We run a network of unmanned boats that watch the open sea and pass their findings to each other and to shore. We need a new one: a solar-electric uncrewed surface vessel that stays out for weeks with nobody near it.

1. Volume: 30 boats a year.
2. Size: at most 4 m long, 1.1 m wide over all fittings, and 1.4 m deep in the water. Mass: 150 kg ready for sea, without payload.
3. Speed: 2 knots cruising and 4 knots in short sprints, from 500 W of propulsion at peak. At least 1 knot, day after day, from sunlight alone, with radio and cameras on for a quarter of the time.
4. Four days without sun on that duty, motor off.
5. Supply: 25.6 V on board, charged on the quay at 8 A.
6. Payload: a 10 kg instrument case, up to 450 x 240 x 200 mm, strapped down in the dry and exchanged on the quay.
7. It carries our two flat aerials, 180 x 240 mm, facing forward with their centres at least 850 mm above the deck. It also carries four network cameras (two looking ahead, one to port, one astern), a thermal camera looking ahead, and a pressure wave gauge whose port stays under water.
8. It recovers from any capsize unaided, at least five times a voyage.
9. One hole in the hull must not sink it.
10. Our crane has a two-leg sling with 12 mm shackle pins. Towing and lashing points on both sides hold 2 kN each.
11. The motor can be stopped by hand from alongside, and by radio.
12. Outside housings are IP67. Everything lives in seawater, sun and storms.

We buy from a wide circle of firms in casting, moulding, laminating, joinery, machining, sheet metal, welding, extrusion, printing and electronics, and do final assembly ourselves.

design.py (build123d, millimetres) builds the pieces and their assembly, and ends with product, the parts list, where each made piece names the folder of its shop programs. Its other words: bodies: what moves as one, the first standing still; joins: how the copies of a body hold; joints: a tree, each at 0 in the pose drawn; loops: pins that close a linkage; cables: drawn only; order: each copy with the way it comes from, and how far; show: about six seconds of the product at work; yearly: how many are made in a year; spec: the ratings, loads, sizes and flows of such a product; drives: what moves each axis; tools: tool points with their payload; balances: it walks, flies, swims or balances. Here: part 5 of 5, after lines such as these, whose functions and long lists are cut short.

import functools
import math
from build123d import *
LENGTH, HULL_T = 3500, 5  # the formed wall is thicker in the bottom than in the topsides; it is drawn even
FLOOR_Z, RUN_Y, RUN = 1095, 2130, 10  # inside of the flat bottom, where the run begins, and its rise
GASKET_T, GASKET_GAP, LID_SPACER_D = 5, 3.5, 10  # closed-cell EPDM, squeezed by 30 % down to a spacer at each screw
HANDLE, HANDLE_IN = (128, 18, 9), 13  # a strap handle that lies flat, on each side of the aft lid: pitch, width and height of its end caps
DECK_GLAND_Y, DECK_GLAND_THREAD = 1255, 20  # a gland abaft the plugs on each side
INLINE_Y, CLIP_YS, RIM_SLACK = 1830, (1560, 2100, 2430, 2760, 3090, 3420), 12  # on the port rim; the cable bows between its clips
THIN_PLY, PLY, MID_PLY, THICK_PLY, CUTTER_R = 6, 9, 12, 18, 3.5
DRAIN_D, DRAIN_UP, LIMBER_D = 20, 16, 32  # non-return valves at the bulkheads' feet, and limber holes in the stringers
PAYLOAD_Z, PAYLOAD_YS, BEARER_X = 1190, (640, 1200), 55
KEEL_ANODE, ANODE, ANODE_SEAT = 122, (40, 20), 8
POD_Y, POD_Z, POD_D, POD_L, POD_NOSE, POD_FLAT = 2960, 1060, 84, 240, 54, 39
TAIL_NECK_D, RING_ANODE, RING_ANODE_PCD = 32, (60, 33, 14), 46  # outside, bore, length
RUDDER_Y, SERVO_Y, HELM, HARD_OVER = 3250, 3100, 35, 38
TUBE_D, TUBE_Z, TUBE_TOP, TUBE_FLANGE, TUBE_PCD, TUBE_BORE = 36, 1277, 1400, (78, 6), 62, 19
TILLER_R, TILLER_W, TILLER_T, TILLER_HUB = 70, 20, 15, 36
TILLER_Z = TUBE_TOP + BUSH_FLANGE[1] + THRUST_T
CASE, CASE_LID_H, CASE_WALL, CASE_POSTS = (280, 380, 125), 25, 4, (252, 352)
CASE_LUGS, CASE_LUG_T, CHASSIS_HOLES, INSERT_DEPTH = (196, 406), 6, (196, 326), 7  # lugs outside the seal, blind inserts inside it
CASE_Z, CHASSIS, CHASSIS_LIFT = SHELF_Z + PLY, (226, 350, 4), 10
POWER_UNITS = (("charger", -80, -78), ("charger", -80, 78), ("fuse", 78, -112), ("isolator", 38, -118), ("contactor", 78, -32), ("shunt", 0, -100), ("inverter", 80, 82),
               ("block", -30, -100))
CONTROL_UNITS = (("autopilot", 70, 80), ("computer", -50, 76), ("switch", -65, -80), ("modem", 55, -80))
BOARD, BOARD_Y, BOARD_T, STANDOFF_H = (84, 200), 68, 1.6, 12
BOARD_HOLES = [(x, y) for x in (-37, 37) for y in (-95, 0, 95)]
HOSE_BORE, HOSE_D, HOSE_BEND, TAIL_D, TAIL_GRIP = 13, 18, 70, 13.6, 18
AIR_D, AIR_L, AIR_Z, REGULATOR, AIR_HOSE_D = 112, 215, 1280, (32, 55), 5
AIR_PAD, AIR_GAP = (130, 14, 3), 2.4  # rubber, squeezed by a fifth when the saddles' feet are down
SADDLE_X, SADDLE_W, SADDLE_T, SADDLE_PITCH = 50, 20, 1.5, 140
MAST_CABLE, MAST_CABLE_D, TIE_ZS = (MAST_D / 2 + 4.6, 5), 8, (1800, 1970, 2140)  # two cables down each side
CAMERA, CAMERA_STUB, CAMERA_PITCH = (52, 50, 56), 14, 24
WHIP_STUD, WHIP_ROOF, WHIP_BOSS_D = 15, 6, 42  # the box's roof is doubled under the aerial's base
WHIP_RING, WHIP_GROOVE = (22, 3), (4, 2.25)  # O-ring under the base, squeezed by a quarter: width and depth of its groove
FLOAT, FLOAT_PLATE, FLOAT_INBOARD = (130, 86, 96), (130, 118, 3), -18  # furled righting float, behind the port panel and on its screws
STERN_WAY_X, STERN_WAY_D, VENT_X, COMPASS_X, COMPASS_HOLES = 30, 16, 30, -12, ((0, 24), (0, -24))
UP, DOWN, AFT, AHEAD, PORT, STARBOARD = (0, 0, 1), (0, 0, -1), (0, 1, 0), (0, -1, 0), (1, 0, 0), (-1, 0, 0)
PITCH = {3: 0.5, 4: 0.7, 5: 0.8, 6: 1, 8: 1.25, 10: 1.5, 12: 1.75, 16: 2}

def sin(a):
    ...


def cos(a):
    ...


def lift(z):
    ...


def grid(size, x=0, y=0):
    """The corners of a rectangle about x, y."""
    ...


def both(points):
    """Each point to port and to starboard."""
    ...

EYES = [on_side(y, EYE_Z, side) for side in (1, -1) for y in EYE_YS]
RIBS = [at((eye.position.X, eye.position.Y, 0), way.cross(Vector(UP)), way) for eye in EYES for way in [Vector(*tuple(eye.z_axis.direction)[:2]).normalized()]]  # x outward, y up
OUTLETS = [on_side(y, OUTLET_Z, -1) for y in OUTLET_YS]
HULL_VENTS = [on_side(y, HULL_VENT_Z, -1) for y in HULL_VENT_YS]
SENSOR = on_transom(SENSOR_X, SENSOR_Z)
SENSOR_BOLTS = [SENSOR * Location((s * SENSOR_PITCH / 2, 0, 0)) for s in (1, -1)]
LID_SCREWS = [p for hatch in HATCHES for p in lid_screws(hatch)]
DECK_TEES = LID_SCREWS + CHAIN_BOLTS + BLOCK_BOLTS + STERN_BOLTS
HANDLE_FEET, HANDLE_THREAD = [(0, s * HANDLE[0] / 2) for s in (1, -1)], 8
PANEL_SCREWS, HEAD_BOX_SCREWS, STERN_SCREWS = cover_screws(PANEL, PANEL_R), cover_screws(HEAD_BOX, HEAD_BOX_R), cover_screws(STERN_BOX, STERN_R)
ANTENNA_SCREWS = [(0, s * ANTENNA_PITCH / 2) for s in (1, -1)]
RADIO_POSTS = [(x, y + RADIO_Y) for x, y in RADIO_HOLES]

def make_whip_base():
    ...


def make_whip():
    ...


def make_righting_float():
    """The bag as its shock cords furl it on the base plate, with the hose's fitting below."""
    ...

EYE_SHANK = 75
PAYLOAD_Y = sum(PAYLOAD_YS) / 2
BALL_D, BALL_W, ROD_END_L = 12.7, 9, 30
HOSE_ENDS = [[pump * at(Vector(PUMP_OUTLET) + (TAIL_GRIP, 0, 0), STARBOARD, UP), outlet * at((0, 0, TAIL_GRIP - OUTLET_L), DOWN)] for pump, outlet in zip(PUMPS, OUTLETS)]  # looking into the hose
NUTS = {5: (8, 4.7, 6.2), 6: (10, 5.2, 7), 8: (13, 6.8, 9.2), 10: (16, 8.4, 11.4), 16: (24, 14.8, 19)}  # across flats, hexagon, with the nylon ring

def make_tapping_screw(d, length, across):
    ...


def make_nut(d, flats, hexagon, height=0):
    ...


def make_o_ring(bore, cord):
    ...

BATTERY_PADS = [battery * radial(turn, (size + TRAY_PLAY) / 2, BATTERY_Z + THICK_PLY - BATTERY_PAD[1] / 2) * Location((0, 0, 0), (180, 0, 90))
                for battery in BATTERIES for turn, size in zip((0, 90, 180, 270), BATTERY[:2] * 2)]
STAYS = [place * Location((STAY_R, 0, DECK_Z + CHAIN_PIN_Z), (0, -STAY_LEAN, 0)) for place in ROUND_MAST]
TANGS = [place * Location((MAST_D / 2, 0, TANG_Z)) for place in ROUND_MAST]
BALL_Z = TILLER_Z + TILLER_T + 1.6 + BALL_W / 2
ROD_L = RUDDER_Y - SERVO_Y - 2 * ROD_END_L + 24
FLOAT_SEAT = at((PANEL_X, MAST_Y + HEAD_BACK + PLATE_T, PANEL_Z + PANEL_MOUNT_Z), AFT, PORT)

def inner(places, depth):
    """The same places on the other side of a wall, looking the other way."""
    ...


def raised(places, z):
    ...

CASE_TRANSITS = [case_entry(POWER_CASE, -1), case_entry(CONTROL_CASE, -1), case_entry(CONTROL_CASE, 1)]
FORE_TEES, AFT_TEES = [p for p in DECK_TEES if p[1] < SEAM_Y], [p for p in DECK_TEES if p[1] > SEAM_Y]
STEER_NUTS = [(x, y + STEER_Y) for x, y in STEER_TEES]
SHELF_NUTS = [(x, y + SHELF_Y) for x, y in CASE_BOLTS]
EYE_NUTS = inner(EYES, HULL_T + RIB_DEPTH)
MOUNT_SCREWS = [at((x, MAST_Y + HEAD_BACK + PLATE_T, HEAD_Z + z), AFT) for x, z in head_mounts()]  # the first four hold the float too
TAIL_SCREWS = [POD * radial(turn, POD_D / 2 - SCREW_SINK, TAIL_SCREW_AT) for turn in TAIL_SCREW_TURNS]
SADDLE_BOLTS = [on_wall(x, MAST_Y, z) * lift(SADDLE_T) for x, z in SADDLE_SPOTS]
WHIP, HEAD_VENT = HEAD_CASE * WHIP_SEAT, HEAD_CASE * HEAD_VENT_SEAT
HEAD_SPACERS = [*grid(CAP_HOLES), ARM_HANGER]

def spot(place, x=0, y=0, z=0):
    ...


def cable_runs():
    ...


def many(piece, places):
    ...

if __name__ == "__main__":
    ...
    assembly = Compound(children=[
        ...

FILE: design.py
        *many(make_tapping_screw(4.2, 16, 8), MOUNT_SCREWS[4:]),  # Mount screw
        FLOAT_SEAT * make_righting_float(),  # Righting float-1
        *many(make_tapping_screw(4.2, 19, 8), raised(MOUNT_SCREWS[:4], FLOAT_PLATE[2])),  # Float screw
        WHIP * make_whip_base(),  # Whip base-1
        WHIP * lift(WHIP_GROOVE[1] / 2) * make_o_ring(*WHIP_RING),  # Whip O-ring-1
        *many(make_nut(16, 20, 5), inner([WHIP], WHIP_ROOF)),  # Whip nut
        WHIP * lift(44) * make_whip(),  # Whip-1
    ])


# ================================================================ Product
def made(material, finish, *names):
    return {name: {"folder": name.lower().replace(" ", "_"), "material": material, "finish": finish} for name in names}


def standard(size, *names, material="stainless steel 316"):
    return {name: {"bought": size, "material": material, "finish": "stainless steel"} for name in names}


def bought(what, finish, material, grams, *threads):
    return {"bought": what, "finish": finish, "material": material, "grams": grams, **({"threads": list(threads)} if threads else {})}


def thread(d, start, end, male=False, pitch=None):
    return {"male": male, "d": d, "pitch": pitch or PITCH[d], "from": list(start), "to": list(end)}


def axial(d, start, end, male=False, pitch=None, points=((0, 0),)):
    return [thread(d, (*p, start), (*p, end), male, pitch) for p in points]


def copies(name, last, first=1):
    return [f"{name}-{k}" for k in range(first, last + 1)]


def put(names, way=UP, travel=60):
    return {"put": [names] if isinstance(names, str) else names, "from": [round(c, 6) for c in way], "travel": travel}


def each(name, places, travel=60, first=1):
    """One step a copy, along its own axis."""
    return [put(f"{name}-{k}", place.z_axis.direction, travel) for k, place in enumerate(places, first)]


def group(name, way, travel, *steps):
    """Built on the bench from its first step on, then put in as one."""
    return [{"group": name, "steps": list(steps)}, put("@" + name, way, travel)]


def joined(how, host, *names):
    return [[name, host, how] for name in names]


SERVO_NAME = "brushless servo actuator 24 V IP67, steel gears 200:1, 10 N m rated, 20 N m peak, 10 rpm, 180 deg of travel, keyed 16 mm output"
MOTOR_NAME = "frameless brushless motor 70 x 30 with Hall sensors, 24 V, 500 W at peak, 1.8 N m rated, 3.2 N m peak, 1500 rpm"
ROD_END_NAME = "rod end DIN ISO 12240-4 K M6 female, stainless, PTFE lined"
ANTIFOULING = "#4a2b2e paint"  # copper-free, over an epoxy barrier on metal
RIB_NAMES = ("Bow rib", "Fore rib", "Aft rib", "Stern rib")

pieces = {
    **made("ASA", "#27418c paint", "Hull"),
    **made("ASA", "white plastic", "Foredeck", "Afterdeck", "Panel cover", "Head cover", "Stop cover"),
    **made("ASA", "black plastic", "Stern pad"),
    **made("plywood", "plywood", "Fore frame", "Aft frame", "Butt strap", "Bow bulkhead", "Mast bulkhead", "Mid bulkhead", "Aft bulkhead", "Fore floor", "Aft floor", "Keel pad", "Pod pad",
           "Bow stringer", "Stringer", "Stern stringer", "Battery chock", "Payload shelf", "Equipment shelf", "Steering shelf", "Rudder pad", *RIB_NAMES),
    **made("plywood", "white paint", "Fore lid", "Mid lid", "Aft lid", "Fore gunwale", "Aft gunwale"),
    **made("foam", "light grey foam", "Fore gasket", "Mid gasket", "Aft gasket", "Panel seal", "Head seal", "Stern seal"),  # closed-cell EPDM
    **made("aluminium 6061-T6", ANTIFOULING, "Keel fin", "Pod strut", "Keel root plate", "Pod root plate", "Pod housing", "Pod tail"),
    **made("mild steel S235", ANTIFOULING, "Ballast bulb"),
    **made("aluminium 6061-T6", "dark grey anodised aluminium", "Cable ferrule", "Rudder tube"),
    **made("aluminium 6061-T6", "aluminium", "Keel backing plate", "Pod backing plate", "Tiller", "Rudder stop", "Mast foot", "Mast", "Mast cap", "Head spacer", "Camera post"),
    **made("aluminium 5052-H32", "aluminium", "Encoder bridge", "Battery tray", "Battery clamp", "Power chassis", "Control chassis", "Camera deck", "Head plate"),
    **made("stainless steel 316", "stainless steel", "Rudder stock", "Bearing retainer", "Thrust washer", "Tang", "Chainplate", "Lifting strap", "Strap cover"),
    **made("stainless steel 316", "chrome", "Propeller shaft"),
    **made("acetal (POM)", "white plastic", "Rudder bush"),
    **made("PA12", "black plastic", "Propeller"),
    **made("PA12", ANTIFOULING, "Rudder blade"),
    **made("PA12", "white paint", "Panel shell", "Head box", "Stern box", "Compass box", "Compass cover"),
    **made("FR4", "green", "Distribution board", "Encoder board"),
    # Screws that go into tapped metal or tee nuts carry a locking patch, DIN 267-28
    **standard("ISO7380 M6x16", "Anode screw", "Tang screw", "GNSS screw"),
    **standard("ISO7380 M6x20", "Tube screw", "Servo screw", "Sensor screw", "Compass box screw", "Chainplate screw", "Case screw"),
    **standard("ISO7380 M6x25", "Block screw", "Saddle screw"), **standard("ISO7380 M6x30", "Lid screw", "Stop box screw"),
    **standard("ISO7380 M5x20", "Fork screw"), **standard("ISO7380 M4x10", "Unit screw", "Chassis screw", "Camera screw"),
    **standard("ISO7380 M3x8", "Retainer screw", "Encoder screw", "Board screw", "Antenna screw"),
    **standard("ISO4762 M10x110", "Bulb screw"), **standard("ISO4762 M10x90", "Strut screw"), **standard("ISO4762 M8x35", "Foot bolt", "Strap bolt"), **standard("ISO4762 M6x25", "Ball screw"),
    **standard("ISO4762 M6x45", "Head screw"), **standard("ISO4762 M6x80", "Stop screw"), **standard("ISO4762 M6x90", "Mast bolt"), **standard("ISO4762 M6x110", "Post screw"),
    **standard("ISO4762 M4x35", "Case lid screw"), **standard("ISO4762 M4x16", "Ring anode screw"),
    **standard("ISO10642 M10x60", "Keel bolt"), **standard("ISO10642 M10x30", "Fin screw"), **standard("ISO10642 M8x60", "Pod bolt"), **standard("ISO10642 M4x14", "Tail screw"),
    **standard("TAPPING 2.9x13", "Stern cover screw", "Panel cover screw", "Head cover screw"), **standard("TAPPING 4.2x16", "Mount screw", "Radio screw", "Compass screw"),
    **standard("TAPPING 4.2x19", "Float screw"), **standard("ISO10642 M4x16", "Handle screw"), **standard("washer ISO 7089 for M16, 30 x 3", "Rib washer"),
    **standard("ISO4026 M5x10", "Set screw"), **standard("ISO7040 M10", "Keel nut", "Propeller nut"), **standard("ISO7040 M8", "Pod nut", "Foot nut", "Strap nut"),
    **standard("ISO7040 M6", "Stud nut", "Sensor nut", "Mast nut", "Hanger nut", "Saddle nut"), **standard("ISO7040 M5", "Fork nut"), **standard("ISO4035 M6", "Link nut", "Stud thin nut"),
    **standard("ISO7089 M10", "Keel washer", "Propeller washer"), **standard("ISO7089 M6", "Ball washer", "Sensor washer", "Case washer"), **standard("washer ISO 7093 for M8, 24 x 2", "Foot washer", "Strap washer"), **standard("ISO7089 M8", "Pod washer"),
    **standard("washer ISO 7093 for M6, 18 x 1.6", "Box washer", "Saddle washer"),
    **standard("washer ISO 7093 for M16, 50 x 3", "Eye washer"),
    **standard("ISO2338 4x28", "Drive pin"), **standard("ISO2338 4x22", "Blade pin"),  # m6 in reamed H7 holes, drawn size on size
    **standard(f"ROD M6x{ROD_L}", "Drag link"), **standard("ROD M6x240", "Battery stud"), **standard("parallel key DIN 6885 A 5 x 5 x 14", "Key"),
    **standard("STANDOFF M3x8", "Encoder standoff"), **standard(f"STANDOFF M3x{STANDOFF_H}", "Board standoff"),
    **standard("BEARING 6001", "Bearing inner ring", "Bearing outer ring", material="stainless steel 420"),
    "Circlip": {"bought": "circlip DIN 471 12 x 1", "material": "stainless spring steel 301", "finish": "stainless steel", "flexible": True},
    "Stock circlip": {"bought": "circlip DIN 471 16 x 1", "material": "stainless spring steel 301", "finish": "stainless steel", "flexible": True},
    "Encoder magnet": {"bought": "MAGNET 6x3"},  # magnetised across its diameter
    "Tail O-ring": {"bought": "ORING 67x3", "material": "rubber NBR", "finish": "black rubber"},
    "Ferrule O-ring": {"bought": "ORING 12x1.5", "material": "rubber NBR", "finish": "black rubber"},
    "Whip O-ring": {"bought": "ORING {}x{}".format(*WHIP_RING), "material": "rubber EPDM", "finish": "black rubber"},
    "Motor gland": {"bought": "GLAND M16", "finish": "black plastic"},
    "Panel gland": {"bought": "GLAND M12", "finish": "black plastic"},
    "Shaft seal": bought("lip seal DIN 3760 A 12 x 22 x 7, stainless spring", "black rubber", "rubber NBR", 4),
    "Stock seal": bought("lip seal DIN 3760 A 16 x 24 x 5, stainless spring", "black rubber", "rubber NBR", 3),
    "Sealing washer": bought("EPDM washer 16 x 50 x 2", "black rubber", "rubber EPDM", 4),
    "Lid washer": bought("EPDM-faced sealing washer 6.2 x 14 x 2", "stainless steel", "stainless steel 316", 1),
    "Lid spacer": bought(f"nylon spacer 6.4 x {LID_SPACER_D} x {GASKET_GAP}", "white plastic", "PA6", 0.2),
    "Strut washer": bought("bonded seal M10, 10.7 x 16 x 1.5, NBR lip", "stainless steel", "stainless steel 316", 1),
    "Bulb washer": bought("bonded seal M10, 10.7 x 16 x 1.5, NBR lip", "stainless steel", "stainless steel 316", 1),
    "Lid handle": bought(f"flat-lying strap handle, {HANDLE[0]} between its M4 threads", "white plastic", "PA6", 20, *axial(4, 0, HANDLE_THREAD, points=HANDLE_FEET)),

    "Drain valve": bought(f"duckbill non-return drain valve for a {DRAIN_D} mm hole", "white plastic", "ABS", 8),
    "Inspection port": bought("watertight deck plate with screw-in lid, for a 100 mm hole", "white plastic", "ABS", 110),  # lid and ring are drawn as one
    "Bilge hose": bought("bilge hose 13 x 18, 670 long", "black rubber", "rubber EPDM", 100),
    "Aft bilge hose": bought("bilge hose 13 x 18, 510 long", "black rubber", "rubber EPDM", 75),
    "Hose clip": bought("worm-drive hose clip DIN 3017, 12 to 20", "stainless steel", "stainless steel 316", 12),
    "Cable tie": bought("cable tie 300 x 4.8, UV-stable", "black plastic", "PA6", 2),
    "Cable transit": bought("membrane cable entry grommet for a 44 mm hole, 7 cables, IP67", "dark grey rubber", "rubber EPDM", 20),
    "Power transit": bought("membrane cable entry grommet for a 44 mm hole, 11 cables: one to 10.5 mm, ten of 3 to 7.5 mm, IP67", "dark grey rubber", "rubber EPDM", 20),
    "Tee nut": bought("pronged tee nut M6 x 8", "stainless steel", "stainless steel 316", 4, *axial(6, -1.5, 8)),
    "Tray screw": bought("pan-head wood screw DIN 7996 4 x 35", "stainless steel", "stainless steel 316", 3, *axial(4, 0, -35, True, -1.8)),
    "Eye bolt": bought(f"eye bolt M16 x {EYE_SHANK}, 700 kg", "stainless steel", "stainless steel 316", 340, *axial(16, 0, -EYE_SHANK, True)),
    "Eye nut": bought("locknut M16 with nylon ring", "stainless steel", "stainless steel 316", 39, *axial(16, 0, NUTS[16][1])),
    "Locknut M12": bought("gland locknut M12 x 1.5", "black plastic", "PA6", 1, *axial(12, 0, 4, pitch=1.5)),
    "Locknut M16": bought("gland locknut M16 x 1.5", "black plastic", "PA6", 1, *axial(16, 0, 5, pitch=1.5)),
    "Locknut M20": bought("gland locknut M20 x 1.5", "black plastic", "PA6", 2, *axial(20, 0, 6, pitch=1.5)),
    "Button nut": bought("ring nut M22 x 1", "black plastic", "PA6", 2, *axial(22, 0, 6, pitch=1)),
    "Vent": bought("PTFE membrane vent M12 x 1.5 with its sealing ring, IP68", "light grey plastic", "PA6", 3, *axial(12, 0, -10, True, 1.5)),
    "Anode": bought(f"disc anode {ANODE[0]} x {ANODE[1]}", "zinc", "zinc", 130),
    "Ring anode": bought("ring anode {} x {} x {} for two M4 screws".format(*RING_ANODE), "zinc", "zinc", 185),
    "Seam filler": bought("gap-filling two-part methacrylate resin, white", "white plastic", "resin", 70),
    "Stator": bought(MOTOR_NAME, "copper", "electrical steel M270-35A", 620),
    "Rotor": bought(MOTOR_NAME, "blackened steel", "steel C45", 210),
    "Servo case": bought(SERVO_NAME, "black anodised aluminium", "aluminium 6061-T6", 950),
    "Servo output": bought(SERVO_NAME, "stainless steel", "stainless steel 316", 80),
    "Rod end": bought(ROD_END_NAME, "stainless steel", "stainless steel 316", 20, thread(6, (0, ROD_END_L, 0), (0, ROD_END_L - 14, 0))),
    "Rod end ball": bought(ROD_END_NAME, "chrome", "stainless steel 420", 5),
    "Battery": bought("LiFePO4 battery 25.6 V 60 Ah with protection board (BMS), thermistor and terminal fuse, M8 studs", "black plastic", "ABS", 15000),
    "Battery pad": bought("self-adhesive closed-cell EPDM foam pad 150 x 14 x 3", "black foam", "foam", 1),
    "Bow solar module": bought("semi-flexible solar module 2.2 V 12 W", "#7391bd plastic", "PET", 220),
    "Fore solar module": bought("semi-flexible solar module 11 V 60 W", "#7391bd plastic", "PET", 1000),
    "Mid solar module": bought("semi-flexible solar module 9.2 V 50 W", "#7391bd plastic", "PET", 850),
    "Aft solar module": bought("semi-flexible solar module 22 V 135 W", "#7391bd plastic", "PET", 2100),
    "Case": bought("IP67 enclosure base 280 x 380 x 125 with wall lugs, supplied with its cable holes", "light grey plastic", "PC", 1150,
                   *axial(4, CASE[2], CASE[2] - 14, points=grid(CASE_POSTS)), *axial(4, CHASSIS_LIFT, CHASSIS_LIFT - INSERT_DEPTH, points=grid(CHASSIS_HOLES))),
    "Case lid": bought("IP67 enclosure lid 280 x 380 x 25 with foamed-in seal", "clear", "PC", 560),
    "Charge controller": bought("boost MPPT charge controller 28.4 V 8 A", "blue plastic", "ABS V0", 190),
    "Main fuse": bought("MIDI fuse 40 A 58 V in its holder", "black plastic", "PA6-GF30 V0", 45),
    "Fuse block": bought("block of five separate mini blade fuses 32 V: 15, 10, 10, 10 and 1 A", "black plastic", "PA6-GF30 V0", 70),
    "Isolator": bought("two-pole latching remote battery isolator 48 V 100 A, set and reset coils 24 V that cut themselves off", "red plastic", "PA6-GF30 V0", 160),
    "Key switch": bought("key switch 22 mm IP67 with cap, changeover, 24 V 2 A", "black plastic", "PA6", 45, *axial(22, 0, -12, True, 1)),  # its barrel is drawn in one with it
    "Charging socket": bought("IP68 two-pole charging socket M22 x 1 with screw cap, 16 A", "black plastic", "PA6", 30, *axial(22, 0, -12, True, 1)),
    "Contactor": bought("sealed DC contactor 50 A, coil 24 V 3 W", "black plastic", "PBT-GF30 V0", 130),
    "Shunt": bought("battery monitor with shunt 50 A, CAN", "black plastic", "PA6-GF30 V0", 70),
    "Motor controller": bought("brushless motor controller 24 V 30 A with Hall inputs, CAN", "black anodised aluminium", "aluminium 6061-T6", 260),
    "Autopilot": bought("autopilot, a cased controller board 5 V 3 W with GNSS receiver, inertial unit, barometer, leak inputs, fused sensor ports and CAN", "orange plastic", "ABS", 90),
    "Video computer": bought("fanless video computer 12 V 10 W", "dark grey paint", "aluminium 6061-T6", 620),
    "Network hub": bought("5-port Ethernet hub 12 V 2 W", "dark grey paint", "aluminium 5052-H32", 170),
    "Modem": bought("LTE and Iridium modem 24 V 3 W with serial and Ethernet ports", "black plastic", "ABS", 200),
    "Shore aerial": bought("self-adhesive combined LTE, Iridium and GNSS aerial with coaxial leads", "black plastic", "ASA", 70),
    "Bilge pump": bought("submersible bilge pump 24 V 30 W with check valve", "red plastic", "ABS", 300),  # it unclips from its bonded strainer, which is drawn in one with it
    "Skin fitting": bought("skin fitting M20 x 1.5 with hose tail", "white plastic", "PA6", 15, *axial(20, 0, -22, True, 1.5)),
    "Leak probe": bought("potted leak probe", "yellow plastic", "ABS", 15),
    "Junction block": bought("4-way IP68 bus junction block with M12 plugs", "black plastic", "PA6", 220),
    "Deck plug": bought("IP68 deck socket M20 x 1.5 with keyed plug, 10 A", "light grey plastic", "PA6", 70, *axial(20, 0, -24, True, 1.5)),
    "Deck gland": bought("IP68 cable gland M16 x 1.5 with long thread, for 4 to 8 mm", "black plastic", "PA6", 10, *axial(16, 0, -DECK_GLAND_THREAD, True, 1.5)),
    "Inline plug": bought("IP68 inline connector in its cradle", "#8fd07a plastic", "PA6", 70),
    "Cable clip": bought("adhesive cable clip for 7 mm", "white plastic", "PA6", 1),
    "Bow light": bought("LED bow light 24 V 2 W IP67", "black plastic", "PC", 70, *axial(16, 0, -24, True, 1.5)),
    "Wave sensor": bought("submersible pressure wave gauge 12 V 1 W IP68 with stem and transom bracket", "black plastic", "PA6", 270),
    "Stop button": bought("latching emergency stop button 22 mm IP67, normally closed, 24 V 2 A", "red plastic", "PC", 60, *axial(22, 0, -12, True, 1)),  # its plunger is drawn in one with it
    "Compass": bought("compass 5 V 1 W, and backup satellite beacon with its own aerial and protected reserve cell", "dark grey plastic", "ABS", 140),
    "Stay": bought("stay of 3 mm 1x19 wire with swaged fork and M6 fork turnbuckle", "stainless steel", "stainless steel 316", 150),  # set to 300 N and locked by its nuts; drawn in one piece
    "Camera": bought("IP67 network camera 12 V 2 W", "black plastic", "aluminium 6061-T6", 190, *axial(4, 0, -10, points=both([(CAMERA_PITCH / 2, 0)]))),
    "Thermal camera": bought("IP67 infrared camera 12 V 3 W", "black plastic", "aluminium 6061-T6", 380, *axial(6, 0, 14)),
    "GNSS antenna": bought("GNSS antenna on a stalk", "black plastic", "ASA", 120, *axial(6, 0, 15)),
    "Patch antenna": bought("patch antenna array 180 x 240 for the boat-to-boat link", "green", "FR4", 240, *axial(3, 0, -8, points=ANTENNA_SCREWS)),
    "Head radio": bought("mesh radio with AIS and GNSS receivers and camera hub, 24 V 8 W", "aluminium", "aluminium 6061-T6", 380),
    "Righting float": bought("masthead righting bag 35 L on its plate, furled by shock cords, with relief and bleed valves and a 5 mm push-in inlet", "white plastic", "PA6", 600),
    "Air cylinder": bought("composite air cylinder 1.1 L 300 bar, filled, with 8 bar regulator, burst disc and filling nipple", "dark grey paint", "aluminium 6061-T6", 1400,
                           *axial(10, AIR_L + REGULATOR[1], AIR_L + REGULATOR[1] - 10, pitch=1)),
    "Float valve": bought("normally shut 2/2 solenoid valve 10 bar, 12 V 4 W IP67 with bus node, M10 x 1 inlet, 5 mm push-in outlet", "black plastic", "PA6", 110, *axial(10, 0, -8, True, 1)),
    "Cylinder saddle": bought(f"two-hole pipe saddle clip {AIR_D} mm, {SADDLE_W} x {SADDLE_T}", "stainless steel", "stainless steel 316", 80),
    "Cylinder pad": bought("self-adhesive EPDM strip {} x {} x {}".format(*AIR_PAD), "black rubber", "rubber EPDM", 6),
    "Whip base": bought("IP68 aerial base with O-ring groove and stainless stud M16 x 1.5", "black plastic", "PA6", 70, *axial(16, 0, -WHIP_STUD, True, 1.5), *axial(6, 44, 32)),
    "Whip nut": bought("locknut M16 x 1.5", "stainless steel", "stainless steel 316", 6, *axial(16, 0, 5, pitch=1.5)),
    "Whip": bought("VHF whip aerial 950 mm, M6 stud", "light grey plastic", "stainless steel 316", 90, *axial(6, 0, -10, True)),
}

TEES = [len(FORE_TEES), len(DECK_TEES), len(DECK_TEES) + len(SHELF_NUTS), len(DECK_TEES) + len(SHELF_NUTS) + len(STEER_NUTS)]
WALLS = ["Bow bulkhead-1", "Mast bulkhead-1", "Mid bulkhead-1", "Aft bulkhead-1"]
POWER_SCREWS = 2 * len(POWER_UNITS)
RIB_COPIES = [f"{name}-{k}" for k in (1, 2) for name in RIB_NAMES]
FORE_RIBS, AFT_RIBS = RIB_COPIES[:2] + RIB_COPIES[4:6], RIB_COPIES[2:4] + RIB_COPIES[6:]
HOSES = ["Bilge hose-1", "Aft bilge hose-1"]

joins = [
    # Methacrylate adhesive, with fillets. The hull's edge lies in a groove, lapped outside by the gunwales and inside by the frames, whose gap is filled
    *joined("glue", "Hull-1", *WALLS, "Foredeck-1", "Afterdeck-1", "Keel pad-1", "Pod pad-1", "Fore floor-1", "Aft floor-1", *copies("Bow stringer", 2),
            *copies("Stringer", 2), *copies("Stern stringer", 2), "Rudder pad-1", "Rudder tube-1", *copies("Bilge pump", 2), "Fore gunwale-1", "Aft gunwale-1", *RIB_COPIES),
    *joined("glue", "Foredeck-1", "Fore gunwale-1", "Aft gunwale-1"), ["Aft gunwale-1", "Afterdeck-1", "glue"], ["Rudder tube-1", "Rudder pad-1", "glue"],
    *joined("glue", "Fore frame-1", *FORE_RIBS, "Aft floor-1"), *joined("glue", "Payload shelf-1", *FORE_RIBS), *joined("glue", "Aft frame-1", *AFT_RIBS),
    *([valve, wall, "glue"] for valve, wall in zip(copies("Drain valve", 3), (WALLS[0], WALLS[1], WALLS[3]))),
    *joined("glue", "Fore frame-1", "Foredeck-1", *WALLS[:2]), *joined("glue", "Aft frame-1", "Afterdeck-1", WALLS[3]),
    *joined("glue", "Butt strap-1", WALLS[2], "Fore frame-1", "Aft frame-1"), *joined("glue", "Seam filler-1", "Foredeck-1", "Afterdeck-1", "Fore frame-1", "Aft frame-1", "Butt strap-1"),
    *joined("glue", WALLS[2], *copies("Stringer", 2)), *joined("glue", WALLS[3], *copies("Stringer", 2), *copies("Stern stringer", 2)),
    *joined("glue", "Keel pad-1", "Fore floor-1", "Aft floor-1"), *joined("glue", "Equipment shelf-1", *copies("Stringer", 2)), *joined("glue", "Payload shelf-1", *copies("Bow stringer", 2)),
    *joined("glue", "Steering shelf-1", *copies("Stern stringer", 2)), ["Inspection port-1", WALLS[0], "glue"],
    *([probe, wall, "glue"] for probe, wall in zip(copies("Leak probe", 4), (WALLS[1], WALLS[2], WALLS[2], WALLS[3]))),
    # Flexible adhesive and tape
    *([f"{bay} solar module-1", f"{bay} lid-1", "glue"] for bay in ("Fore", "Mid", "Aft")), ["Cylinder pad-1", WALLS[1], "glue"],
    *joined("glue", "Foredeck-1", "Bow solar module-1", "Inline plug-1", "Cable clip-1"), *joined("glue", "Afterdeck-1", *copies("Cable clip", len(CLIP_YS), 2)),
    ["Shore aerial-1", "Compass cover-1", "glue"], *joined("glue", "Foredeck-1", *copies("Strap cover", 2)),  # the bedding fills their slots round the straps too
    *([f"Battery pad-{k}", f"Battery tray-{(k + 3) // 4}" if k % 2 else f"Battery chock-{k // 2}", "glue"] for k in range(1, len(BATTERY_PADS) + 1)),
    # Bedding sealant, which only keeps water out: screws and nuts hold these, and they come off for service
    *joined("glue", "Hull-1", "Keel root plate-1", "Pod root plate-1", "Wave sensor-1", *copies("Skin fitting", 2)),
    *joined("glue", "Keel fin-1", "Ballast bulb-1"), *joined("glue", "Pod strut-1", "Pod housing-1"), *joined("glue", "Aft lid-1", *copies("Handle screw", 4)),  # bulb and strut screws go in with thread sealant
    *joined("glue", "Pod housing-1", "Pod tail-1", *copies("Tail screw", len(TAIL_SCREWS))),  # it fills the threads, and the crevice ahead of the O-ring
    ["Whip base-1", "Head box-1", "glue"], *joined("glue", WALLS[1], *copies("Saddle washer", len(SADDLE_BOLTS))),  # it fills the holes of the saddles' screws too
    *joined("glue", "Keel root plate-1", *copies("Keel bolt", 4)), *joined("glue", "Pod root plate-1", *copies("Pod bolt", 4)), *joined("glue", "Wave sensor-1", *copies("Sensor screw", 2)),
    *joined("glue", "Foredeck-1", "Mast foot-1", "Bow light-1", *copies("Deck plug", 4), *copies("Deck gland", 2), *copies("Junction block", 2), *copies("Chainplate", 4)),
    *joined("glue", "Afterdeck-1", *copies("Stern pad", 2), "Compass box-1"), *joined("glue", "Stern box-1", *copies("Stern pad", 2)), *joined("glue", "Mast foot-1", *copies("Foot bolt", 6)),
    *(join for host, screw, count in (("Junction block", "Block screw", 2), ("Chainplate", "Chainplate screw", 4), ("Panel cover", "Antenna screw", 2))
      for k in range(1, count + 1) for join in joined("glue", f"{host}-{k}", *copies(screw, 2 * k, 2 * k - 1))),
    # The fin is bedded in its socket with filled epoxy, which bears in compression. Its two screws carry the keel's weight, and join it to the anode metal to metal
    ["Keel fin-1", "Keel root plate-1", "glue"],
    # TIG fillet weld
    ["Pod strut-1", "Pod root plate-1", "weld"],
    # Pod and steering; what is glued here is set in retaining compound or epoxy
    *joined("glue", "Pod housing-1", "Stator-1", "Cable ferrule-1"), ["Rotor-1", "Propeller shaft-1", "glue"], *joined("press", "Propeller shaft-1", *copies("Bearing inner ring", 2), "Drive pin-1"),
    *joined("press", "Pod tail-1", *copies("Shaft seal", 2)), *joined("press", "Rudder tube-1", *copies("Rudder bush", 2), *copies("Stock seal", 2)),
    *joined("glue", "Rudder stock-1", "Rudder blade-1", "Encoder magnet-1"), *joined("press", "Rudder stock-1", *copies("Blade pin", 2)),
    # Self-clinching standoffs, grommets, hose and ties
    *joined("press", "Encoder bridge-1", *copies("Encoder standoff", 4)), *joined("press", "Power chassis-1", *copies("Board standoff", len(BOARD_HOLES))),
    *([f"Cable transit-{k}", host, "press"] for k, host in enumerate([*(WALLS[w] for w in (0, 1, 1, 2, 2, 3)), "Case-1", "Case-2", "Case-2", "Head box-1", "Head box-1"], 1)),
    ["Power transit-1", WALLS[3], "press"], ["Power transit-2", "Case-1", "press"],
    *(join for k, name in enumerate(HOSES, 1) for join in (*joined("press", name, f"Bilge pump-{k}", f"Skin fitting-{k}"), *joined("clamp", name, *copies("Hose clip", 2 * k, 2 * k - 1)))),
    *joined("clamp", "Air cylinder-1", *copies("Cylinder saddle", 2)), *joined("tie", "Mast-1", *copies("Cable tie", len(TIE_ZS))),
]

RUN_UP, RUN_DOWN = (0, -sin(RUN), cos(RUN)), (0, sin(RUN), -cos(RUN))
order = [
    put("Hull-1"), put(["Keel pad-1"], UP, 500), put(["Pod pad-1", "Rudder pad-1"], UP, 400), put(["Fore floor-1", *copies("Bow stringer", 2)], UP, 500), put("Payload shelf-1", UP, 400),
    *group("ring", UP, 500, put("Aft floor-1"), put(copies("Lifting strap", 2), AHEAD), put(copies("Strap bolt", 6), AHEAD), put(copies("Strap washer", 6), AFT), put(copies("Strap nut", 6), AFT)),
    *group("bow wall", UP, 500, put(WALLS[0]), put(["Cable transit-1", "Drain valve-1"], AHEAD), put("Inspection port-1", AFT)),
    *group("mast wall", UP, 500, put(WALLS[1]), put([*copies("Cable transit", 3, 2), "Leak probe-1", "Drain valve-2", "Cylinder pad-1"], AHEAD),
           *group("air", AHEAD, 60, put("Air cylinder-1"), put("Float valve-1", STARBOARD, 20)), put(copies("Cylinder saddle", 2), AHEAD, 130), put(copies("Saddle screw", 4), AHEAD, 130),
           put(copies("Saddle washer", 4), AFT), put(copies("Saddle nut", 4), AFT)),
    *group("mid wall", UP, 500, put(WALLS[2]), put([*copies("Cable transit", 5, 4), "Leak probe-2"], AHEAD), put("Leak probe-3", AFT)),
    *group("aft wall", UP, 400, put(WALLS[3]), put(["Cable transit-6", "Power transit-1"], AHEAD), put(["Leak probe-4", "Drain valve-3"], AFT)),
    *(put(name, -place.x_axis.direction, 60) for name, place in zip(RIB_COPIES, RIBS)),
    put("Fore gunwale-1", AHEAD, 1700), {"put": ["Aft gunwale-1"], "path": [[0, 0, -10], [0, 1850, 0]]},
    *each("Skin fitting", OUTLETS), *each("Locknut M20", inner(OUTLETS, 0), first=5),
    *(step for k, (name, ends) in enumerate(zip(HOSES, HOSE_ENDS), 1) for step in (
        {"group": f"pump {k}", "steps": [put(name), *each("Hose clip", inner(ends, 0), first=2 * k - 1), put(f"Bilge pump-{k}", PORT)]},
        {"put": [f"@pump {k}"], "path": [[round(c * 2 * TAIL_GRIP, 3) for c in ends[1].z_axis.direction], [0, 0, 500]]})),
    put([*copies("Stringer", 2), *copies("Stern stringer", 2)], UP, 500), put("Butt strap-1"),
    *group("equipment shelf", UP, 350, put("Equipment shelf-1"), put(copies("Tee nut", TEES[2], TEES[1] + 1), DOWN)),
    *group("steering shelf", UP, 250, put("Steering shelf-1"), put(copies("Tee nut", TEES[3], TEES[2] + 1), DOWN)),
    # Hull fittings
    *each("Sealing washer", EYES), *each("Eye washer", EYES), *each("Eye bolt", EYES, 90), *each("Rib washer", EYE_NUTS, 40), *each("Eye nut", EYE_NUTS, 40),
    *each("Vent", HULL_VENTS, first=3), *each("Locknut M12", inner(HULL_VENTS, 0), 30, first=5), *each("Wave sensor", [SENSOR]), *each("Sensor screw", SENSOR_BOLTS),
    *each("Sensor washer", inner(SENSOR_BOLTS, 0), 30), *each("Sensor nut", inner(SENSOR_BOLTS, 0), 30),
    # Keel
    *group("keel", DOWN, 60, put("Keel root plate-1"), put("Keel fin-1", DOWN), put(copies("Fin screw", 2)), put("Ballast bulb-1", DOWN), put(copies("Bulb washer", 2), DOWN), put(copies("Bulb screw", 2), DOWN, 150),
           put("Anode-1", DOWN, 20), put("Anode screw-1", DOWN, 30)),
    put(copies("Keel bolt", 4), DOWN, 80), put("Keel backing plate-1", UP, 450), put(copies("Keel washer", 4), UP, 450), put(copies("Keel nut", 4), UP, 480),
    *(step for k in (1, 2) for pair in [(2 * k, 2 * k - 1)] for step in group(
        f"tray {k}", UP, 420, put(f"Battery tray-{k}"), put(copies("Battery chock", *pair)), put(copies("Battery stud", *pair)), put(copies("Stud thin nut", *pair), UP, 250), put(copies("Stud nut", *pair), DOWN),
        *each("Battery pad", BATTERY_PADS[4 * k - 4:4 * k], 20, 4 * k - 3))),
    put(copies("Tray screw", 8), UP, 450),
    # Pod
    {"group": "rotating set", "steps": [
        put("Propeller shaft-1"), put("Bearing retainer-1", AFT, 160), put(["Bearing inner ring-2", "Bearing outer ring-2"], AFT, 160), put("Circlip-1", AFT, 150),
        put("Pod tail-1", AFT, 170), put("Tail O-ring-1", AHEAD, 100), put(copies("Retainer screw", 3), AHEAD, 100), put("Shaft seal-1", AFT, 110), put("Shaft seal-2", AFT, 100),
        put("Key-1", UP, 50), put(["Rotor-1"], AHEAD, 80), put(["Bearing inner ring-1", "Bearing outer ring-1"], AHEAD, 30)]},
    *group("pod", RUN_DOWN, 60, put("Pod root plate-1"), put("Pod strut-1", DOWN),
           *group("pod body", DOWN, 60, put("Pod housing-1"), put("Stator-1", AFT, 110),
                  *group("ferrule", UP, 30, put("Cable ferrule-1"), put("Ferrule O-ring-1", DOWN, 20), put("Ferrule O-ring-2", UP, 20)), put("@rotating set", AFT, 120), *each("Tail screw", TAIL_SCREWS, 30),
                  put("Anode-3", AHEAD, 20), put("Anode screw-3", AHEAD, 30), put("Ring anode-1", AFT, 100), put(copies("Ring anode screw", 2), AFT, 100)),
           put(copies("Strut washer", 2), DOWN, 30), put(copies("Strut screw", 2), DOWN, 120), put("Anode-2", RUN_DOWN, 20), put("Anode screw-2", RUN_DOWN, 30)),
    put(copies("Pod bolt", 4), RUN_DOWN, 70), put("Pod backing plate-1", RUN_UP, 60), put([*copies("Pod washer", 4), "Motor gland-1"], RUN_UP, 60), put(copies("Pod nut", 4), RUN_UP, 60),
    put("Drive pin-1", UP, 40), put("Propeller-1", AFT, 90), put("Propeller washer-1", AFT, 40), put("Propeller nut-1", AFT, 40),
    # Steering
    *group("rudder tube", UP, 300, put("Rudder tube-1"), put("Stock seal-1"), put("Stock seal-2"), put("Rudder bush-2"), put("Rudder bush-1", DOWN)), put(copies("Tube screw", 3), UP, 200),
    *group("rudder", DOWN, 200, put("Rudder stock-1"), put("Rudder blade-1", DOWN, 200), put(copies("Blade pin", 2), PORT, 40), put("Encoder magnet-1")),
    put(["Servo case-1", "Servo output-1"], UP, 250), put(copies("Servo screw", 4), UP, 200), put("Thrust washer-1", UP, 200), put(copies("Key", 3, 2), PORT, 30),
    put(copies("Tiller", 2), UP, 200), put("Stock circlip-1", UP, 200), put(copies("Set screw", 2), STARBOARD, 30), put(copies("Ball washer", 2), UP, 200),
    *group("drag link", UP, 200, put("Drag link-1"), put("Link nut-1", AFT), put("Link nut-2", AHEAD), put(["Rod end-1", "Rod end ball-1"], AFT), put(["Rod end-2", "Rod end ball-2"], AHEAD)),
    put(copies("Ball screw", 2), UP, 200), put(copies("Rudder stop", 2), UP, 200),
    *group("encoder", UP, 200, put("Encoder bridge-1"), put(copies("Encoder standoff", 4)), put("Encoder board-1", DOWN), put(copies("Encoder screw", 4), DOWN)),
    put(copies("Stop screw", 2), UP, 200),
    # Deck
    *group("afterdeck", UP, 60, put("Aft frame-1"), put(copies("Tee nut", TEES[1], TEES[0] + 1), DOWN), put("Afterdeck-1")),
    *group("foredeck", UP, 60, put("Fore frame-1"), put(copies("Tee nut", TEES[0]), DOWN), put("Foredeck-1"), put(["Mast foot-1", "Bow light-1", *copies("Deck plug", 4), *copies("Deck gland", 2)]),
           put(copies("Foot bolt", 6), UP, 120), put([*copies("Foot washer", 6), *copies("Locknut M20", 4), *copies("Locknut M16", 3)], DOWN), put(copies("Foot nut", 6), DOWN)),
    {"put": ["Seam filler-1"], "in_place": "poured"},
    put(["Bow solar module-1", *copies("Junction block", 2), *copies("Chainplate", 4), *copies("Stern pad", 2), *copies("Strap cover", 2)]),
    put([*copies("Block screw", 4), *copies("Chainplate screw", 8)], UP, 120), put(["Inline plug-1", *copies("Cable clip", len(CLIP_YS))], PORT),
    *group("stop box", UP, 60, put("Stern box-1"), put(["Vent-1", "Key switch-1"], AFT), put(["Locknut M12-1", "Button nut-2"], AHEAD, 40)),
    *group("compass box", UP, 60, put("Compass box-1"), put("Compass-1", UP, 100), put(copies("Compass screw", len(COMPASS_HOLES)), UP, 100)),
    put(copies("Box washer", 4), UP, 100), put([*copies("Stop box screw", 2), *copies("Compass box screw", 2)], UP, 130), put(copies("Stern seal", 2)),
    *group("stop cover", UP, 60, put("Stop cover-1"), put("Stop button-1"), put("Button nut-1", DOWN)),
    *group("compass cover", UP, 60, put("Compass cover-1"), put(["Vent-2", "Charging socket-1"], AFT), put(["Locknut M12-2", "Button nut-3"], AHEAD, 30), put("Shore aerial-1", DOWN, 80)),
    put(copies("Stern cover screw", 2 * len(STERN_SCREWS))),
    # Electrics, through the hatches
    *group("power case", UP, 320, put("Case-1"), put("Cable transit-7", AHEAD), put("Power transit-2", AFT),
           *group("power chassis", UP, 150, put("Power chassis-1"), put(copies("Board standoff", len(BOARD_HOLES)), DOWN),
                  put([*copies("Charge controller", 2), "Main fuse-1", "Isolator-1", "Contactor-1", "Shunt-1", "Motor controller-1", "Fuse block-1", "Distribution board-1"]),
                  put([*copies("Unit screw", POWER_SCREWS), *copies("Board screw", len(BOARD_HOLES))])), put(copies("Chassis screw", 4), UP, 150)),
    *group("control case", UP, 320, put("Case-2"), *each("Cable transit", CASE_TRANSITS[1:], first=8),
           *group("control chassis", UP, 150, put("Control chassis-1"), put(["Autopilot-1", "Video computer-1", "Network hub-1", "Modem-1"]),
                  put(copies("Unit screw", POWER_SCREWS + 2 * len(CONTROL_UNITS), POWER_SCREWS + 1))), put(copies("Chassis screw", 8, 5), UP, 150)),
    put(copies("Case washer", 8), UP, 320), put(copies("Case screw", 8), UP, 320), put(copies("Case lid", 2), UP, 200), put(copies("Case lid screw", 8), UP, 200),
    put(copies("Battery", 2), UP, 420), put(copies("Battery clamp", 2), UP, 200), put(copies("Stud nut", 8, 5), UP, 200),
    put(["Fore gasket-1", "Mid gasket-1", "Aft gasket-1"]), put(copies("Lid spacer", len(LID_SCREWS))),
    *(step for bay in ("Fore", "Mid") for step in group(f"{bay.lower()} lid", UP, 60, put(f"{bay} lid-1"), put(f"{bay} solar module-1"))),
    *group("aft lid", UP, 60, put("Aft lid-1"), put(["Aft solar module-1", *copies("Lid handle", 2)]), put(copies("Handle screw", 4), DOWN)),
    put(copies("Lid washer", len(LID_SCREWS))), put(copies("Lid screw", len(LID_SCREWS))),
    # Mast and head
    put("Mast-1", UP, 100), put("Mast bolt-1", AHEAD, 110), put("Mast nut-1", AFT, 30), put("Mast cap-1", UP, 80),
    *(step for k, (stay, tang) in enumerate(zip(STAYS, TANGS), 1) for step in (
        *group(f"stay {k}", stay.x_axis.direction, 80, put(f"Stay-{k}"), put(f"Tang-{k}", stay.z_axis.direction), put(f"Fork screw-{2 * k}", stay.x_axis.direction, 30),
               put(f"Fork nut-{2 * k}", -stay.x_axis.direction, 20)),
        put(f"Tang screw-{k}", tang.x_axis.direction, 40), put(f"Fork screw-{2 * k - 1}", stay.y_axis.direction, 30), put(f"Fork nut-{2 * k - 1}", -stay.y_axis.direction, 20))),
    *group("camera deck", UP, 150, put("Camera deck-1"), put("Camera post-1"), put("Thermal camera-1"), put("Post screw-1", DOWN, 130), put(copies("Camera", 4), DOWN, 100), put(copies("Camera screw", 8), UP, 30)),
    put(copies("Head spacer", len(HEAD_SPACERS))), *group("head plate", UP, 200, put("Head plate-1"), put("GNSS antenna-1"), put("GNSS screw-1", DOWN)),
    put(copies("Head screw", len(HEAD_SPACERS)), UP, 80), put("Hanger nut-1", DOWN, 30),
    *(step for k in (1, 2) for step in group(
        f"panel {k}", UP, 300, put(f"Panel shell-{k}"), put(f"Panel gland-{k}", AFT), put(f"Locknut M12-{k + 2}", AHEAD), put(f"Panel seal-{k}", AHEAD),
        *group(f"panel face {k}", AHEAD, 60, put(f"Panel cover-{k}"), put(f"Patch antenna-{k}", AFT), put(copies("Antenna screw", 2 * k, 2 * k - 1), AHEAD)),
        put(copies("Panel cover screw", k * len(PANEL_SCREWS), (k - 1) * len(PANEL_SCREWS) + 1), AHEAD))),
    *group("head box", UP, 200, put("Head box-1"), put(copies("Cable transit", 11, 10), AFT), put("Vent-7", DOWN), put("Locknut M12-9", UP, 15),
           *group("whip base", UP, 60, put("Whip base-1"), put("Whip O-ring-1", DOWN, 30)), put("Whip nut-1", DOWN, 20), put("Head radio-1", AHEAD, 80),
           put(copies("Radio screw", len(RADIO_POSTS)), AHEAD), put("Head seal-1", AHEAD), put("Head cover-1", AHEAD), put(copies("Head cover screw", len(HEAD_BOX_SCREWS)), AHEAD)),
    put([*copies("Mount screw", len(MOUNT_SCREWS) - 4), "Righting float-1"], AFT, 40), put(copies("Float screw", 4), AFT, 120), put("Whip-1"), {"put": copies("Cable tie", len(TIE_ZS)), "in_place": "tied"},
]

product = {
    "name": "Solar-electric uncrewed surface vessel",
    "yearly": 30,
    "pieces": pieces,
    "bodies": {
        "hull": ["Hull-1"],
        "propeller": ["Propeller shaft-1", "Rotor-1", "Key-1", *copies("Bearing inner ring", 2), "Circlip-1", "Drive pin-1", "Propeller-1", "Propeller washer-1", "Propeller nut-1"],
        "servo horn": ["Servo output-1", "Tiller-2", "Key-3", "Set screw-2", "Ball washer-2", "Rod end ball-2", "Ball screw-2"],
        "drag link": ["Drag link-1", *copies("Rod end", 2), *copies("Link nut", 2)],
        "rudder": ["Rudder stock-1", "Rudder blade-1", *copies("Blade pin", 2), "Thrust washer-1", "Tiller-1", "Stock circlip-1", "Key-2", "Set screw-1", "Encoder magnet-1", "Ball washer-1", "Rod end ball-1", "Ball screw-1"]},
    "joins": joins,
    "joints": [
        {"name": "propeller", "type": "hinge", "on": "hull", "moves": "propeller", "at": [0, POD_Y, POD_Z], "axis": list(AHEAD)},  # turning this way, it drives ahead
        {"name": "helm", "type": "hinge", "on": "hull", "moves": "servo horn", "at": [0, SERVO_Y, TILLER_Z], "axis": list(UP), "range": [-HELM, HELM]},
        # The link's ends are ball joints that turn about the upright only
        {"name": "link", "type": "hinge", "on": "servo horn", "moves": "drag link", "at": [TILLER_R, SERVO_Y, BALL_Z], "axis": list(UP), "range": [-HELM, HELM]},
        # The tiller meets its stops 3 degrees past the servo's range
        {"name": "rudder", "type": "hinge", "on": "hull", "moves": "rudder", "at": [0, RUDDER_Y, TUBE_TOP], "axis": list(UP), "range": [-HELM, HELM]}],
    "loops": [{"between": ["drag link", "rudder"], "at": [TILLER_R, RUDDER_Y, BALL_Z], "axis": list(UP)}],
    "drives": [{"joint": "propeller", "by": ["Stator-1", "Rotor-1"], "rated": 1.8, "peak": 3.2, "speed": 9000, "brake": False},
               {"joint": "helm", "by": ["Servo case-1", "Servo output-1"], "rated": 10, "peak": 20, "speed": 30, "brake": False}],
    "tools": [{"on": "Payload shelf-1", "at": [0, PAYLOAD_Y, PAYLOAD_Z + PLY], "payload_kg": 10}],
    # The keel rights it from 148 degrees of heel, with 350 N m when the mast lies level. Upside down its flat deck would hold it with 100 N m. So, after ten seconds beyond 148 degrees,
    # the autopilot opens the float's valve for one fill of 40 L, and reports it; being off centre, the bag rolls it back from any angle. The bag then bleeds down and furls itself. The air lasts for seven fills
    "balances": True,  # it floats
    # Rails, and what each feeds
    #   Solar: bow, fore and mid modules in series (22.4 V 5.5 A) and the aft module (22 V 6.1 A), 2 x 2.5 mm2, each to a charge controller, then by a 10 A fuse to the isolator's second pole.
    #     The charging socket joins them by a third 10 A fuse; each of the three has its own lead to that pole, and its own return to the shunt.
    #     The lead of each module on a lid has a plug and 0.5 m of slack under that lid
    #   Battery 25.6 V: two 60 Ah packs in parallel, 6 mm2, through the 40 A main fuse to both poles of the isolator; all returns run through the shunt.
    #     The key switch on the stop box, fused at 1 A ahead of the isolator, feeds its set or reset coil, whose return goes to the shunt:
    #     with the key off, loads, chargers and socket are parted from the battery and from each other.
    #   Motor 25.6 V 24 A peak: isolator, contactor, motor controller, then 3 x 2.5 mm2 and the Hall lead, in one sleeve as far as the strut, to the stator. There is no brake.
    #   Board 25.6 V 10.5 A peak, fused at 15 A in the block. On the board each branch has a fuse of its own:
    #     always on: 5 V converter 1 A (autopilot; by its fused ports encoder, compass and leak probes), modem 1 A, stop loop 1 A;
    #     switched by the autopilot on the plus side: head 5 A (3 A, by the after port deck plug), two bilge pumps 3 A (1.2 A each), bow light 1 A,
    #     12 V converter 2 A (video computer, hub and deck bus, with the float's valve 0.35 A), and by its relay the servo 5 A (3 A peak, with its command wire).
    #     Within the control case, a unit's supply runs in one sleeve with its data lead
    #   Energy: the modules give 36 W over a day. Autopilot, compass, modem, coils, servo and light take 14 W. Head and 12 V take 33 W and run a quarter of the time, 8 W.
    #     That leaves 14 W for the motor, about 1.3 knots with the drag allowed; with all that is switched off, the battery gains 28 W.
    #   Stop: the button, the watchdog relay and the remote stop relay lie in series; they feed the contactor coil and the servo's relay. The modem stays powered.
    #   Signals: encoder, compass, four leak probes and the deck bus (junction blocks, wave sensor, float's valve) to the autopilot; autopilot to the board, and on to motor controller and shunt.
    #   Bilge: a wet probe starts its pump, which runs on for half a minute once the probe is dry. A probe that stays wet for five minutes is reported ashore, and its pump then runs in bursts.
    #   Shore link: the aerial in the compass box feeds the modem and the autopilot's GNSS receiver; a serial lead joins those two, so that neither needs computer, hub or head.
    #   Head: three Ethernet lines from the hub by the other deck plugs to the head radio, which feeds both panels, five cameras at 12 V, the GNSS antenna and the whip.
    "cables": cable_runs(),
    "order": order,
    "show": [{"move": {"propeller": 1080}, "seconds": 1.5, "steady": True}, {"move": {"propeller": 2160, "helm": HELM}, "seconds": 1.5, "steady": True},
             {"move": {"propeller": 3600, "helm": -HELM}, "seconds": 2.4, "steady": True}, {"move": {"propeller": 4320, "helm": 0}, "seconds": 1.2, "steady": True}],
    "spec": {"grams": 150000, "size": [None, LENGTH, None], "volts": 25.6, "watts": 500, "ip": 67,
             "flows": [{"of": "water", "bar": 0.3, "in": [round(c, 1) for c in spot(ends[0])], "out": [round(c, 1) for c in spot(outlet, z=2)], "bore": 8}
                       for ends, outlet in zip(HOSE_ENDS, OUTLETS)],  # bilge pumps to skin fittings
             "loads": [{"joint": "helm", "newton_metres": 10}, {"joint": "propeller", "newton_metres": 3.2},
                       {"on": "Pod housing-1", "newtons": 150, "way": list(AHEAD), "at": [0, POD_Y, POD_Z]},
                       {"on": "Payload shelf-1", "newtons": 100, "way": list(DOWN), "at": [0, PAYLOAD_Y, PAYLOAD_Z + PLY]}]},
}
